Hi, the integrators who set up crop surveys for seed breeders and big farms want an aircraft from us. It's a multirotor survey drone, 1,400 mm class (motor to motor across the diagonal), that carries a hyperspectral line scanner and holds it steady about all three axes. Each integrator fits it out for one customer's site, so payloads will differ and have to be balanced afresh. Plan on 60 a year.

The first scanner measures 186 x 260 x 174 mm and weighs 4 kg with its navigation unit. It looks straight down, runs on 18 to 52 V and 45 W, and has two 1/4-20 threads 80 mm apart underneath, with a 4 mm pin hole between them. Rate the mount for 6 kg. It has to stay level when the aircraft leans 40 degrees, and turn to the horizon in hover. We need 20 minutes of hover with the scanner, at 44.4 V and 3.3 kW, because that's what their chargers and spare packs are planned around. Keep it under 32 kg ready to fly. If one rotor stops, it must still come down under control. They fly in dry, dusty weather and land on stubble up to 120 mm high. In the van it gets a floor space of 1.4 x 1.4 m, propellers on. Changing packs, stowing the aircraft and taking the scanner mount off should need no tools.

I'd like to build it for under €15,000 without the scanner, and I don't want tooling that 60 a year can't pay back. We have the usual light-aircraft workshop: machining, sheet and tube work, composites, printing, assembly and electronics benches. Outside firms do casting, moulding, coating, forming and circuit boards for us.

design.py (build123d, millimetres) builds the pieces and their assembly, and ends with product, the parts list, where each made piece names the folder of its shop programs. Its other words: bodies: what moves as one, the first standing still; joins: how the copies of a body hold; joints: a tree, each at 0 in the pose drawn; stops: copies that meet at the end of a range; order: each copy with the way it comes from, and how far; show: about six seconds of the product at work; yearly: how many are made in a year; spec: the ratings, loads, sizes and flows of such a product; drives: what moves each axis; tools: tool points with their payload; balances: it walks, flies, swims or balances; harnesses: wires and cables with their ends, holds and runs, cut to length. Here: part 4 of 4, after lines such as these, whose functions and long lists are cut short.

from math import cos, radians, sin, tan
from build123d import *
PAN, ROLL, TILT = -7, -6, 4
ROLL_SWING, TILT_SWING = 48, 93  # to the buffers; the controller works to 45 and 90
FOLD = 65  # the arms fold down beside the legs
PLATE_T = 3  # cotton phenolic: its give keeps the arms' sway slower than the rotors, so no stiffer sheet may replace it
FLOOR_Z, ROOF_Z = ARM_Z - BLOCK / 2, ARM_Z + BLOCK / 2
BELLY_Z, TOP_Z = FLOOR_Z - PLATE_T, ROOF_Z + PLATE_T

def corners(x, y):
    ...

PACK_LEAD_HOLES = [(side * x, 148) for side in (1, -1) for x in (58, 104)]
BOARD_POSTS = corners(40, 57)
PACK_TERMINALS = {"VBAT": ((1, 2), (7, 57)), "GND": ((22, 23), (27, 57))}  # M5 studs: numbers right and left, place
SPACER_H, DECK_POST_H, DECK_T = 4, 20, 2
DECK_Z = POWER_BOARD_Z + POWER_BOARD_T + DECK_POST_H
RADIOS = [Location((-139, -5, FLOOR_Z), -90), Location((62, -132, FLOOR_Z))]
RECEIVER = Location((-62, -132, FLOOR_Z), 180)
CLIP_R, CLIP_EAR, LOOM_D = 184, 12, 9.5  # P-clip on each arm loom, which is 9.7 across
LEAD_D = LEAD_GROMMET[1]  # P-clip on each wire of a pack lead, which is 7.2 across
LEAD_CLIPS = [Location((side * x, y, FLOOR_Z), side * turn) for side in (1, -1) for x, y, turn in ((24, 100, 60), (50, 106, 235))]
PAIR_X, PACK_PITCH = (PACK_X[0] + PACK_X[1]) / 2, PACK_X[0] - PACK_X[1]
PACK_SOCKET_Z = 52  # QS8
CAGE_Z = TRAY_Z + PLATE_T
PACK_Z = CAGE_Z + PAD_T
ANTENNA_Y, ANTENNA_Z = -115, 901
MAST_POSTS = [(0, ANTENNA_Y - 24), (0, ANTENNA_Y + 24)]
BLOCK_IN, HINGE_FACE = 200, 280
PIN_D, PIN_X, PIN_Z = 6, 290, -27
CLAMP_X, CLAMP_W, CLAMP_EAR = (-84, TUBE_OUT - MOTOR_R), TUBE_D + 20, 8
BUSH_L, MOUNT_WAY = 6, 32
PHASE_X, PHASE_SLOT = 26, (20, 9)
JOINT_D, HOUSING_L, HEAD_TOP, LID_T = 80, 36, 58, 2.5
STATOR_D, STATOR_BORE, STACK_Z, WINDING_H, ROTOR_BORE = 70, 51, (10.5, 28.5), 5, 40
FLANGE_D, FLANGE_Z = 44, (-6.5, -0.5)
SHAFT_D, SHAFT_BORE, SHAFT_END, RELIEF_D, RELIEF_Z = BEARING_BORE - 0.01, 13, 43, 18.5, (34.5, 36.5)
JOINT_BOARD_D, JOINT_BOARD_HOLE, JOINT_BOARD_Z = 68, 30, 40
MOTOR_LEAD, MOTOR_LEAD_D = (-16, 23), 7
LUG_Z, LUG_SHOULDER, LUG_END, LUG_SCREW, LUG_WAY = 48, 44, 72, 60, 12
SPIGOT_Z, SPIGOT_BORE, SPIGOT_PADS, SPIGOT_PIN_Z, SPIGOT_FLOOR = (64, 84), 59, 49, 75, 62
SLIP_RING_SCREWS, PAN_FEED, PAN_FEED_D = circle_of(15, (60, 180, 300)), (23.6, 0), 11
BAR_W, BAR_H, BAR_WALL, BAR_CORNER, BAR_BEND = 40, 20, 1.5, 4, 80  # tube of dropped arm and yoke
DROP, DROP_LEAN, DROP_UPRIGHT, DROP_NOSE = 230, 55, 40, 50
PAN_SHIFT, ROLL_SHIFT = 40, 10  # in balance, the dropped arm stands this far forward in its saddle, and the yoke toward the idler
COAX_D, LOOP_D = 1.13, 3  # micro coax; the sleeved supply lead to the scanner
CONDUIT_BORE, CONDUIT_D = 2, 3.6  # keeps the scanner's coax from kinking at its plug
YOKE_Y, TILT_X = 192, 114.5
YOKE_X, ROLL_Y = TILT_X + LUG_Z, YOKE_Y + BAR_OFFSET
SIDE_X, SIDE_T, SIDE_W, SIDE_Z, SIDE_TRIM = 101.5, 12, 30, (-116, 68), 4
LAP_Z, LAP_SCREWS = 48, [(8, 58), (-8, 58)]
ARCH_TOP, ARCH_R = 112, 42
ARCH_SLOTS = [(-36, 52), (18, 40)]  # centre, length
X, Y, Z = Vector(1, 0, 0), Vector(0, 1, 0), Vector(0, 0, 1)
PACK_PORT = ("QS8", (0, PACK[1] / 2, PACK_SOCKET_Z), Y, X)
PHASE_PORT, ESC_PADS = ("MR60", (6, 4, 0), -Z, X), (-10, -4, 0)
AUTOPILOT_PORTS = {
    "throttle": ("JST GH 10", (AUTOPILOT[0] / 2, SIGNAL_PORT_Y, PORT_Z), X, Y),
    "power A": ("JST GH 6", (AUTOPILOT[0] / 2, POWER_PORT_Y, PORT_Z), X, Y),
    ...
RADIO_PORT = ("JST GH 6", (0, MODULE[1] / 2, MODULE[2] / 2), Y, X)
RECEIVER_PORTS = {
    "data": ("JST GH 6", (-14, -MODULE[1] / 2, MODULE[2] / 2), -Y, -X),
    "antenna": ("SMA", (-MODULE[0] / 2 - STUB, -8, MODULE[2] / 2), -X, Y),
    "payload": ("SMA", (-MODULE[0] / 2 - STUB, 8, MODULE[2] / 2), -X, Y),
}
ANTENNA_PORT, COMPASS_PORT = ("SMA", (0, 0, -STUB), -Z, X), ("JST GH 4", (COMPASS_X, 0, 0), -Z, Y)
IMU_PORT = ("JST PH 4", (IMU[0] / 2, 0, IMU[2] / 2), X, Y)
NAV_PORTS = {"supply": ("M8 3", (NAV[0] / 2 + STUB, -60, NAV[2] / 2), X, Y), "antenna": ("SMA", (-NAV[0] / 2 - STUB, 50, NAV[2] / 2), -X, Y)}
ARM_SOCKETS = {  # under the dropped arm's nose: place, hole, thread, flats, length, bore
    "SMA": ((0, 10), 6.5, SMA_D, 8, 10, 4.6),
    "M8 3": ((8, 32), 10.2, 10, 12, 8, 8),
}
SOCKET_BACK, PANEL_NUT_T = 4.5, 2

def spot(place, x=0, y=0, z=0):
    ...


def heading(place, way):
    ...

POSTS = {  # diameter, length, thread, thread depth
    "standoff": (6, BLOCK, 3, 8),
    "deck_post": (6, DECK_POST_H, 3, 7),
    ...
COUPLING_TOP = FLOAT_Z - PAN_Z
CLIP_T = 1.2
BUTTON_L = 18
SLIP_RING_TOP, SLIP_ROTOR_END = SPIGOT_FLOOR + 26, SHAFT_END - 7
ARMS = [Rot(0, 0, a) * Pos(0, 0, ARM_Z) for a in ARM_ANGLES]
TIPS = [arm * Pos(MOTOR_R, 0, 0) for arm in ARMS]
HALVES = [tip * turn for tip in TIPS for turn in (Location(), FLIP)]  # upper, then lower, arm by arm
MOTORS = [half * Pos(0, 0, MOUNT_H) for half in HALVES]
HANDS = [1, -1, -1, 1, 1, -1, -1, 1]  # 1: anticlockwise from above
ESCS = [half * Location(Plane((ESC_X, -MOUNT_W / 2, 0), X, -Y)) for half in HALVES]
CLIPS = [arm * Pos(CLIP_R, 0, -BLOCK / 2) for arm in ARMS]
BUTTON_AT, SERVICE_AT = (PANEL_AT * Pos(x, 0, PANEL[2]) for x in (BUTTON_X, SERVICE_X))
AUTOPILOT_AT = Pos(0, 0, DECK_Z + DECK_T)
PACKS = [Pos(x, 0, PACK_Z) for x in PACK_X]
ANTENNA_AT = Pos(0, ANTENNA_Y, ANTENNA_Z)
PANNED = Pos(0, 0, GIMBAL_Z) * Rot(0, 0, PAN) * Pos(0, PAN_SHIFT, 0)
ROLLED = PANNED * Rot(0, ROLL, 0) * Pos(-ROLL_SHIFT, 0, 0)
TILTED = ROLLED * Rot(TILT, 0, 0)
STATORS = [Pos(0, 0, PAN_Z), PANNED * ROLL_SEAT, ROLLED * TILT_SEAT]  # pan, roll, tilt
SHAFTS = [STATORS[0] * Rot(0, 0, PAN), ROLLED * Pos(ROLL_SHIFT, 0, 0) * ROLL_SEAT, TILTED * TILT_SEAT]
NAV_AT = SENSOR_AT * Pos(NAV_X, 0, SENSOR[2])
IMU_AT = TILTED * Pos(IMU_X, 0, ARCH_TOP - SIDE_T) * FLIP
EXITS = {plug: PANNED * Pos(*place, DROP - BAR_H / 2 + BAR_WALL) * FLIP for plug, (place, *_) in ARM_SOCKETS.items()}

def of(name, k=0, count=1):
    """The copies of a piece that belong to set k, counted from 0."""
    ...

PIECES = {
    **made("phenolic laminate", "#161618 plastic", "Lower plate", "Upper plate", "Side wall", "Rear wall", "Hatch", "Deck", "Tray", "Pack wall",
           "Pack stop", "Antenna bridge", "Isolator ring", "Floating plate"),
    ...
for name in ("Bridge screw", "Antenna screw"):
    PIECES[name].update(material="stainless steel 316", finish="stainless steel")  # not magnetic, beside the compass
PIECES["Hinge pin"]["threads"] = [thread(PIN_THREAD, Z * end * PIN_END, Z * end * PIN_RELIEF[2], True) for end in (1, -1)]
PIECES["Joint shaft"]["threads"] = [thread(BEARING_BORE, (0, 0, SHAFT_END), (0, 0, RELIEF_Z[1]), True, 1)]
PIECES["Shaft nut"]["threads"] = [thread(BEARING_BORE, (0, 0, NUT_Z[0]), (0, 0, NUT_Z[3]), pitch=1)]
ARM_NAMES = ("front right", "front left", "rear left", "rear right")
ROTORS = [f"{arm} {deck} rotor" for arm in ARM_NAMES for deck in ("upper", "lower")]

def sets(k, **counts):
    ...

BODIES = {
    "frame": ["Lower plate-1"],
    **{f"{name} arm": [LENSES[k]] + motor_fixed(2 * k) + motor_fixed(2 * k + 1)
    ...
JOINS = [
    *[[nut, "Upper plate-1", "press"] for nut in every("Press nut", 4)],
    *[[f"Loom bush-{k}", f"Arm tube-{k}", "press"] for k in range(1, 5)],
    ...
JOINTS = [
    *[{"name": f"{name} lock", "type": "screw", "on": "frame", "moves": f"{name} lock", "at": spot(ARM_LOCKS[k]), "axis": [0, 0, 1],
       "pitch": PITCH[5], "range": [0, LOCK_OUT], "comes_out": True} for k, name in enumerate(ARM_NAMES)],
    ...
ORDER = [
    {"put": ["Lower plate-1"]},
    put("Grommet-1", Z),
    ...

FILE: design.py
# ---- Wiring
# VBAT 44.4 V: two strings of two 6S packs, each 40 A in hover, 80 A in a climb and 120 A for seconds, on AWG6 leads whose lugs are bolted to
#   studs of the power board with lock nuts. Each QS8 plug (110 A, 180 A peak) charges the bus through its resistor before its contacts close.
# VBUS 44.4 V behind the shunts: eight speed controllers, 10 A each in hover, 20 A rated and 30 A peak, on the arm looms. Each drives its motor
#   without sensors through a phase lead, and takes its throttle from autopilot output M1 to M8 by the throttle lead and the loom.
#   This bus has no fuse, since a blown one would drop the aircraft; it relies on the packs' and the controllers' own protection.
#   The power board is varnished, and the joints on the controllers' pads are covered with neutral silicone.
# +5VA and +5VB, 3 A each from two converters fused at 1 A: the autopilot's two inlets, and through it radios, receiver and compass.
# LAMPA and LAMPB, 5 V behind resettable fuses of 0.5 A: two lamps each, on the arm looms.
# VSCAN 44.4 V, fused at 2 A: through the slip ring to a socket on the dropped arm, and by a patch lead to the scanner, 1 A.
# VPAN 44.4 V, slow fuse of 2 A, with CAN: the payload lead and gimbal tail to the pan board.
# VIN 44.4 V, slow fuse of 3 A, with CAN: through the slip ring to roll board, tilt board and IMU; 2.5 A, 4.2 A peak.
#   Each joint board drives its torque motor (1.25 A, 2.1 A peak, limited at 2.3 A) and carries that joint's encoder. No joint has a brake.
#   The CAN bus is terminated on the power board and in the IMU.
# The arming button goes to the autopilot's safety input, which holds the eight throttles and the three joint drivers off.
def plug(unit, place, port, **more):
    by, mouth, out, row = port
    return {"on": unit, "by": by, "at": spot(place, *mouth), "out": heading(place, out), "row": heading(place, row), **more}


def on_board(number, board="Power board-1", **more):
    return {"board": board, "ref": f"J{number}", **more}


def hold(place, point, along, **more):
    return {"at": spot(place, *point), "along": heading(place, along), **more}


def led(place, *points):
    return [spot(place, *point) for point in points]


def lead(name, after, start, end, way, cores, size="AWG28 PTFE", cover="twisted", **holds):
    """Pin for pin between two ends; cores: net, colour and amps, or None for an empty pin."""
    return {"name": name, "after": after, "ends": {"a": start, "b": end}, "holds": holds, "runs": [{"via": ["a", *way, "b"], "cover": cover}],
            "wires": [[core[0], f"a.{n + 1}", f"b.{n + 1}", f"{size} {core[1]}", core[2]] for n, core in enumerate(cores) if core]}


def coax(name, after, start, end, way, cover=None, **holds):
    return {"name": name, "after": after, "ends": {"a": start, "b": end}, "holds": holds, "runs": [{"via": ["a", *way, "b"], "cover": cover}],
            "cables": [{"kind": "1.13 mm micro coax", "d": COAX_D, "from": "a", "to": "b", "amps": 0.05}]}


def pack_lead(n, name):
    """From the plus stud to the inner pack, across to the outer pack, and back to the minus stud."""
    side, packs = ((1, (1, 0)), (-1, (2, 3)))[n]
    ends, holds, runs = {}, {}, [["high", 110, [side * PAIR_X, 160, PACK_Z + PACK_SOCKET_Z], "low"]]
    for k, (net, end, to_clip, to_grommet) in enumerate((("VBAT", "high", 30, 89), ("GND", "low", 38, 97))):
        wire = 2 * n + k
        ends[net] = on_board(PACK_TERMINALS[net][0][n], by="ring M5", out=list(Y.rotate(Axis.Z, -20 * side)))
        ends[end] = plug(f"Battery pack-{packs[k] + 1}", PACKS[packs[k]], PACK_PORT, after="Strap-4", keyed="either pack", fitted_in_place=True)
        holds[f"{net} clip"] = hold(LEAD_CLIPS[wire], (0, 0, LEAD_D / 2 + CLIP_T), X, by=f"Lead clip-{wire + 1}")
        holds[f"{net} grommet"] = hold(Pos(*PACK_LEAD_HOLES[wire]), (0, 0, TOP_Z - PLATE_T / 2), Z, by=f"Lead grommet-{wire + 1}", after="@upper plate")
        runs.append([net, to_clip, f"{net} clip", to_grommet, f"{net} grommet", 86, end])
    return {"name": f"{name} pack lead", "after": "Clip nut-8", "ends": ends, "holds": holds, "runs": runs,
            "wires": [["VBAT", "high.2", "VBAT.1", "AWG6 silicone red", 80], [f"MID{n + 1}", "high.1", "low.2", "AWG6 silicone black", 80],
                      ["GND", "low.1", "GND.1", "AWG6 silicone black", 80]]}

def arm_loom(k):
    side, end = corners(1, 1)[k]
    closed = f"Lamp screw-{2 * k + 2}"  # until the tip is closed, the loom slides in the tube
    ends = {"signal": on_board(11 + k, after=closed, keyed="labelled sleeve"),
            "lamp": on_board(1, f"Lamp board-{k + 1}", out=heading(TIPS[k], -X))}
    runs = [["signal", 112, [100 * side, 80 * end, FLOOR_Z + 9], "clip"],
            {"via": ["clip", 509, *led(ARMS[k], (BLOCK_IN + 40, 0, -8), (PIN_X, 0, -4)), "tip"], "cover": "braid"},
            {"via": ["tip", 106, *led(TIPS[k], (-10, 0, 0), (18, 12, 0)), "lamp"], "cover": "twisted"}]
    wires = [["LAMPA>+5V" if side > 0 else "LAMPB>+5V", "signal.5", "lamp.1", "AWG26 PTFE red", 0.14],
             ["GND", "signal.6", "lamp.2", "AWG26 PTFE black", 0.14]]
    for n, deck in enumerate(("upper", "lower")):
        m, outlet = 2 * k + n, f"{deck} outlet"
        ends[outlet] = on_board(3 + m, after=closed, keyed="any outlet")
        ends[deck] = plug(f"Speed controller-{m + 1}", ESCS[m], ("solder", ESC_PADS, -Z, X), pitch=3.8)
        runs += [[outlet, 120 + 22 * n, [(106 + 9 * n) * side, 60 * end, FLOOR_Z + 10], "clip"], ["tip", 45, *led(HALVES[m], (-24, -10, -3)), deck]]
        wires += [["VBUS", f"{outlet}.2", f"{deck}.1", "AWG14 silicone red", 20], ["GND", f"{outlet}.1", f"{deck}.2", "AWG14 silicone black", 20],
                  [f"M{m + 1}", f"signal.{2 * n + 1}", f"{deck}.3", "AWG26 PTFE white", 0.01],
                  ["GND", f"signal.{2 * n + 2}", f"{deck}.4", "AWG26 PTFE black", 0.01]]
    return {"name": f"{ARM_NAMES[k]} loom", "after": f"Pin nut-{2 * k + 2}", "ends": ends, "runs": runs, "wires": wires,
            "holds": {"clip": hold(CLIPS[k], (0, 0, LOOM_D / 2 + CLIP_T), X, by=f"Loom clip-{k + 1}", after=closed),
                      "tip": hold(TIPS[k], (CLAMP_X[1] - BUSH_L / 2, 0, 0), X, by=f"Loom bush-{k + 1}", after=closed)}}


def phases(amps):
    return [("U", "yellow", amps), ("V", "red", amps), ("W", "black", amps)]


def bus(amps, net="VIN"):
    return [(net, "red", amps), ("GND", "black", amps), ("CANH", "yellow", 0.05), ("CANL", "green", 0.05)]


def serial(name):
    return [("+5V", "red", 0.5), (f"{name}_TX", "yellow", 0.01), (f"{name}_RX", "green", 0.01), None, None, ("GND", "black", 0.5)]


def pilot(port):
    return plug("Autopilot-1", AUTOPILOT_AT, AUTOPILOT_PORTS[port], keyed="labelled sleeve")


def slip_lead(x, y, **more):
    return plug("Slip ring-1", STATORS[0], ("lead", (x, y, SLIP_RING_TOP), Z, Y), **more)


def inline(by, side, way, mate):
    """Half of a plug pair that lies in the coupling; it comes into reach when the gimbal is lowered."""
    return {"by": by, "at": spot(STATORS[0], 0, side * INLINE_Y, INLINE_Z), "out": [way, 0, 0], "row": [0, 1, 0], "mates": mate}


def service_loop(side):
    return led(STATORS[0], *[(x, side * y, COUPLING_TOP + z) for x, y, z in ((-21, 13, -1), (-25, 12, 9), (-42, 22, 9), (-30, 36, 9), (-8, 22, 8))])


def payload_wires(start, end, cores, first):
    """From pins 1, 2 ... of start to the pins of end from first on."""
    return [[net, f"{start}.{n + 1}", f"{end}.{first + n}", f"{FINE} {colour}", amps] for n, (net, colour, amps) in enumerate(cores)]


def payload_lead():
    return {"name": "payload lead", "after": "Lower post screw-4",
            "ends": {"plug": inline(PAYLOAD_PLUG, 1, -1, "gimbal tail.plug"), "pan": on_board(19), "joints": on_board(20), "scanner": on_board(21)},
            "holds": {"fork": hold(Location(), (0, 2, BELLY_Z), Z)},
            "runs": [{"via": ["plug", 115, *service_loop(1), "fork"], "cover": "twisted"}, *[["fork", 24, end] for end in ("pan", "joints", "scanner")]],
            "wires": payload_wires("joints", "plug", bus(2.5), 1) + payload_wires("scanner", "plug", SCANNER_PAIR, 5)
            + payload_wires("pan", "plug", bus(1.25, "VPAN"), 7)}


def gimbal_tail():
    return {"name": "gimbal tail", "after": "Slip ring screw-3",
            "ends": {"plug": inline(PAYLOAD_PLUG, 1, 1, "payload lead.plug"), "ring": slip_lead(-2, 3, pitch=FINE_PITCH), "pan": on_board(1, "Joint board-1")},
            "runs": [["ring", 45, *led(STATORS[0], (6, 3, INLINE_Z + 1), (17, 6, INLINE_Z + 1)), "plug"],
                     {"via": ["pan", 95, *led(STATORS[0], (31, 0, LUG_Z + 2), (*PAN_FEED, SPIGOT_FLOOR), (21, 10, SPIGOT_Z[1])), "plug"], "cover": "twisted"}],
            "wires": payload_wires("ring", "plug", bus(2.5) + SCANNER_PAIR, 1) + payload_wires("pan", "plug", bus(1.25, "VIN>VPAN"), 7)}


def rotor_lead(y, **more):
    return plug("Slip ring rotor-1", SHAFTS[0], ("lead", (0, y, SLIP_ROTOR_END), -Z, X), **more)


def socket_back(name, plug_name, **more):
    return plug(f"{name} socket-1", EXITS[plug_name], ("solder", (0, 0, -SOCKET_BACK), -Z, X), **more)


def socket_front(name, plug_name, turn):
    """An angled plug, which stays clear of the swinging scanner."""
    aim = PANNED * Rot(0, 0, turn)
    return plug(f"{name} socket-1", EXITS[plug_name], (plug_name, (0, 0, ARM_SOCKETS[plug_name][4]), Z, X), row=heading(aim, X), exit=heading(aim, Y))


def scanner_feed():
    """From ways 5 and 6 of the slip ring to the M8 socket: plus on pin 1, minus on pin 3."""
    way = led(PANNED, (1, 4 - PAN_SHIFT, DROP + BAR_H / 2), (13, -18, DROP - 4), (14, 10, DROP), (13, 22, DROP + 5))
    return {"name": "scanner feed", "after": "Supply nut-1",
            "ends": {"a": rotor_lead(3.5, pitch=FINE_PITCH), "b": socket_back("Supply", "M8 3", pitch=3)},
            "runs": [{"via": ["a", 150, *way, "b"], "cover": "twisted"}],
            "wires": [[net, f"a.{start}", f"b.{end}", f"{FINE} {colour}", amps] for (net, colour, amps), start, end in zip(SCANNER_PAIR, (5, 6), (1, 3))]}


def through_shaft(j):
    return led(STATORS[j], (-11, 0, HEAD_TOP - 3), (0, 0, SHAFT_END), (0, 0, FLANGE_Z[0]))


def through_lug(j):
    return led(STATORS[j], (LUG_END + 5, 0, LUG_Z), (LUG_SHOULDER, 0, LUG_Z))


FINE, FINE_PITCH = "AWG24 silicone", 1.5
PAYLOAD_PLUG, INLINE_Y, INLINE_Z = "Micro-Fit 2x5", 17, SLIP_RING_TOP + 6
BRIDGE_RAIL = (ARCH_SLOTS[0][0], SIDE_W / 2 - 3, ARCH_TOP + CONDUIT_D / 2)
BRIDGE_CORNER = TILTED * Pos(SIDE_X + SIDE_T - ARCH_R, 0, ARCH_TOP - ARCH_R) * Rot(0, 15, 0)
SCANNER_PAIR = [("VSCAN", "red", 1), ("GND", "black", 1)]
HARNESSES = [
    pack_lead(0, "right"), pack_lead(1, "left"),
    *[arm_loom(k) for k in range(4)],
    *[lead(f"{name} phase lead", f"Motor screw-{4 * m + 4}", plug(f"Motor base-{m + 1}", MOTORS[m], ("lead", (PHASE_X, 0, 0), -Z, Y), pitch=3.2),
           plug(f"Speed controller-{m + 1}", ESCS[m], PHASE_PORT, keyed="labelled sleeve"),
           [80, *led(HALVES[m], (20, 6, 12), (4, 15, 12), (-8, 8, 11))], phases(20), "AWG16 silicone", None) for m, name in enumerate(ROTORS)],
    lead("throttle lead", "Deck screw-4", on_board(17), pilot("throttle"), [40],
         [(f"M{m + 1}", "white", 0.01) for m in range(8)] + 2 * [("GND", "black", 0.04)], cover=None),
    *[lead(f"power lead {m}", "Deck screw-4", on_board(15 + n, keyed="labelled sleeve"), pilot(f"power {m}"), [40],
           2 * [(f"+5V{m}", "red", 0.9)] + [(f"I{m}", "white", 0.01), (f"U{m}", "yellow", 0.01)] + 2 * [("GND", "black", 0.9)], "AWG26 PTFE", None)
      for n, m in enumerate("AB")],
    lead("CAN lead", "Deck screw-4", on_board(18), pilot("CAN"), [40], [None, *bus(0)[2:], ("GND", "black", 0.05)]),
    lead("control lead", "Deck screw-4", plug("Radio-1", RADIOS[0], RADIO_PORT), pilot("control"), [120, [-104, -3, DECK_Z]], serial("RC")),
    lead("telemetry lead", "Deck screw-4", plug("Radio-2", RADIOS[1], RADIO_PORT, keyed="labelled sleeve"), pilot("telemetry"),
         [110, [40, -95, DECK_Z]], serial("LINK")),
    lead("GNSS lead", "Deck screw-4", plug("GNSS receiver-1", RECEIVER, RECEIVER_PORTS["data"], keyed="labelled sleeve"), pilot("GNSS"), [100],
         serial("GNSS")),
    lead("button lead", "@rear wall", plug("Arming button-1", BUTTON_AT, ("lead", (0, 0, -BUTTON_L), -Z, X), pitch=3), pilot("button"),
         [135, [12, ANTENNA_Y, DECK_Z + 8]], [("ARM", "white", 0.01), ("GND", "black", 0.01)]),
    {"name": "service lead", "after": "@rear wall", "runs": [["a", 140, [34, -95, DECK_Z + 12], [38, -50, DECK_Z + 14], "b"]],
     "ends": {"a": plug("Service socket-1", SERVICE_AT, ("lead", (0, 0, -BUTTON_L), -Z, X)), "b": pilot("USB")},
     "cables": [{"kind": "USB cable", "d": 2.5, "from": "a", "to": "b", "amps": 0.5}]},
    lead("compass lead", "Side wall-3", pilot("compass"), plug("GNSS antenna-1", ANTENNA_AT, COMPASS_PORT, after="@cage"),
         [40, "deck", 146, [-16, -98, DECK_Z + 6], [-0.7, ANTENNA_Y, ROOF_Z - 3], [-0.7, ANTENNA_Y, TOP_Z + 3], "mast", 55],
         [("+5V", "red", 0.02), ("SCL", "yellow", 0.01), ("SDA", "green", 0.01), ("GND", "black", 0.02)],
         deck=hold(Pos(*BOARD_POSTS[2]), (12, 0, DECK_Z + DECK_T + 1), Y, by="tape", on="Deck-1"),
         mast=hold(Pos(*MAST_POSTS[0]), (0, POSTS["mast_post"][0] / 2 + 1, CAGE_Z + 50), Z, tie="Mast post-1", after="Tray screw-8")),
    coax("antenna coax", "Side wall-3", plug("GNSS receiver-1", RECEIVER, RECEIVER_PORTS["antenna"], keyed="labelled sleeve"),
         plug("GNSS antenna-1", ANTENNA_AT, ANTENNA_PORT, after="@cage"),
         [148, [22, ANTENNA_Y + 2, FLOOR_Z + 18], [1.1, ANTENNA_Y, ROOF_Z - 3], [1.1, ANTENNA_Y, TOP_Z + 3], "mast", 53],
         mast=hold(Pos(*MAST_POSTS[1]), (0, -(POSTS["mast_post"][0] + COAX_D) / 2, CAGE_Z + 31), Z, tie="Mast post-2", after="Tray screw-8")),
    payload_lead(), gimbal_tail(),
    coax("payload coax", "Lower post screw-4", inline("SMA", -1, -1, "gimbal coax.b"),
         plug("GNSS receiver-1", RECEIVER, RECEIVER_PORTS["payload"], keyed="labelled sleeve"),
         [225, *service_loop(-1), [5, -6, FLOOR_Z], [6, -22, DECK_Z - 5], [4, -65, DECK_Z - 10], "tape", 52],
         tape=hold(Location(), (8, -105, FLOOR_Z + COAX_D / 2), Y, by="tape", on="Lower plate-1")),
    coax("gimbal coax", "Lid screw-3", slip_lead(0, -5), inline("SMA", -1, 1, "payload coax.a"),
         [50, *led(STATORS[0], (6, -3, INLINE_Z + 3), (20, -4, INLINE_Z + 2), (23, -13, INLINE_Z))]),
    lead("roll feed", "@roll joint", rotor_lead(-3.5, pitch=FINE_PITCH), on_board(1, "Joint board-2", keyed="either socket"),
         [445, *led(PANNED, (0, -3 - PAN_SHIFT, DROP + BAR_H / 2), (0, -25 - PAN_SHIFT, DROP), (0, -88, DROP), (0, -133, 215), (0, -227, 150),
                    (0, -257, 110)), *through_lug(1)], bus(2.5), FINE),
    lead("tilt feed", "@tilt joint", on_board(2, "Joint board-2", keyed="either socket"), on_board(1, "Joint board-3", keyed="either socket"),
         [425, *through_shaft(1), *led(ROLLED, (20 + ROLL_SHIFT, -YOKE_Y, 0), (YOKE_X - BAR_BEND, -YOKE_Y, 0), (YOKE_X - 23, 23 - YOKE_Y, 0),
                                     (YOKE_X, BAR_BEND - YOKE_Y, 0)), *through_lug(2)], bus(1.25), FINE),
    lead("IMU lead", "Lap screw-4", on_board(2, "Joint board-3", keyed="either socket"), plug("Gimbal IMU-1", IMU_AT, IMU_PORT),
         [135, *through_shaft(2), "side", 70], bus(0.05), FINE, side=hold(TILTED, (SIDE_X - 1.6, 0, LAP_Z - 6), Z, tie="Cradle side-1")),
    scanner_feed(),
    coax("scanner coax feed", "Coax nut-1", rotor_lead(0), socket_back("Coax", "SMA"),
         [145, *led(PANNED, (-1, -PAN_SHIFT, DROP + BAR_H / 2), (-13, -18, DROP - 2), (-15, 20, DROP), (-8, 30, DROP + 4), (0, 20, DROP + 6))]),
    # Two patch leads, plugged at both ends, take the flexing of roll and tilt
    lead("scanner lead", "@scanner", socket_front("Supply", "M8 3", -65), plug("Navigation unit-1", NAV_AT, NAV_PORTS["supply"]),
         [390, *led(TILTED, (72, 78, 190), (62, 150, 170), (44, 200, 150), (44, 195, 126), (48, 140, 122), (46, 80, 130), (42, 25, 128), (58, 3, 119)),
          "bridge", 135, *led(TILTED, (112, -14, 102), (114, -45, 88), (88, -60, 82))],
         [SCANNER_PAIR[0], None, SCANNER_PAIR[1]], FINE, "sleeve", bridge=hold(BRIDGE_CORNER, (0, 0, ARCH_R + LOOP_D / 2), X, tie="Cradle bridge-1")),
    coax("scanner coax", "@scanner", socket_front("Coax", "SMA", 70), plug("Navigation unit-1", NAV_AT, NAV_PORTS["antenna"]),
         [390, *led(TILTED, (-42, 52, 196), (-28, 112, 174), (-4, 158, 146), (2, 162, 118), (12, 128, 104), (20, 80, 108), (12, 28, 114)),
          "bridge", 115, *led(TILTED, (-80, 14, ARCH_TOP + 2), (-110, 34, 97))], f"conduit {CONDUIT_BORE}",
         bridge=hold(TILTED, BRIDGE_RAIL, X, tie="Cradle bridge-1")),
    *[lead(f"{name} motor lead", f"Joint board screw-{3 * j + 3}",
           plug(f"Torque windings-{j + 1}", STATORS[j], ("lead", (*MOTOR_LEAD, STACK_Z[1] + WINDING_H), Z, -Y), pitch=FINE_PITCH),
           on_board(3, f"Joint board-{j + 1}", fitted_in_place=True), [21, *led(STATORS[j], (*MOTOR_LEAD, JOINT_BOARD_Z + 3))], phases(1.25), FINE, None)
      for j, name in enumerate(("pan", "roll", "tilt"))],
]

product = {
    "name": "Coaxial eight-rotor survey drone with gimballed line scanner",
    "yearly": 60,
    "pieces": PIECES,
    "bodies": BODIES,
    "joins": JOINS,
    "joints": JOINTS,
    "stops": [{"joint": f"{name} fold", "at": angle, "between": of("Arm sleeve", k) + of(stop, k)}
              for k, name in enumerate(ARM_NAMES) for angle, stop in ((0, "Root block"), (FOLD, "Leg socket"))]
    + [{"joint": "roll", "at": side * ROLL_SWING - ROLL, "between": ["Stop pin-1", f"Roll buffer-{n}"]} for n, side in ((1, -1), (2, 1))]
    + [{"joint": "tilt", "at": side * TILT_SWING - TILT, "between": ["Stop pin-2", f"Tilt buffer-{n}"]} for n, side in ((1, 1), (2, -1))],
    "drives": [
        *[{"joint": name, "by": sets(m, Motor_stator=1, Motor_magnets=1), "rated": 1.9, "peak": 2.85, "speed": 3700 * 6} for m, name in enumerate(ROTORS)],
        *[{"joint": name, "by": sets(j, Torque_stator=1, Torque_rotor=1), "rated": 1.25, "peak": 2.1, "speed": 180}
          for j, name in enumerate(("pan", "roll", "tilt"))],
    ],
    # The gimbal's rating, for a load balanced where the roll and tilt axes cross; the scanner takes 4 kg of it
    "tools": [{"on": "Dovetail plate-1", "at": spot(ROLLED, ROLL_SHIFT), "payload_kg": 6}],
    "balances": True,
    "order": ORDER,
    "harnesses": HARNESSES,
    "show": [{"move": {**{name: hand * 1080 * (n + 1) for name, hand in zip(ROTORS, HANDS)}, "pan": pan, "roll": roll, "tilt": tilt},
              "seconds": 1.5, "steady": True}
             for n, (pan, roll, tilt) in enumerate(((50, 25, 0), (100, -25, 45), (-30, 10, -50), (0, 0, 0)))],
    "spec": {
        "grams": 25000,
        "volts": 44.4, "watts": 3300, "run_hours": 0.34,
        "loads": [{"on": f"Motor base-{m + 1}", "newtons": 65, "way": [0, 0, 1], "at": spot(MOTORS[m])} for m in (0, 1)],  # full thrust
    },
}
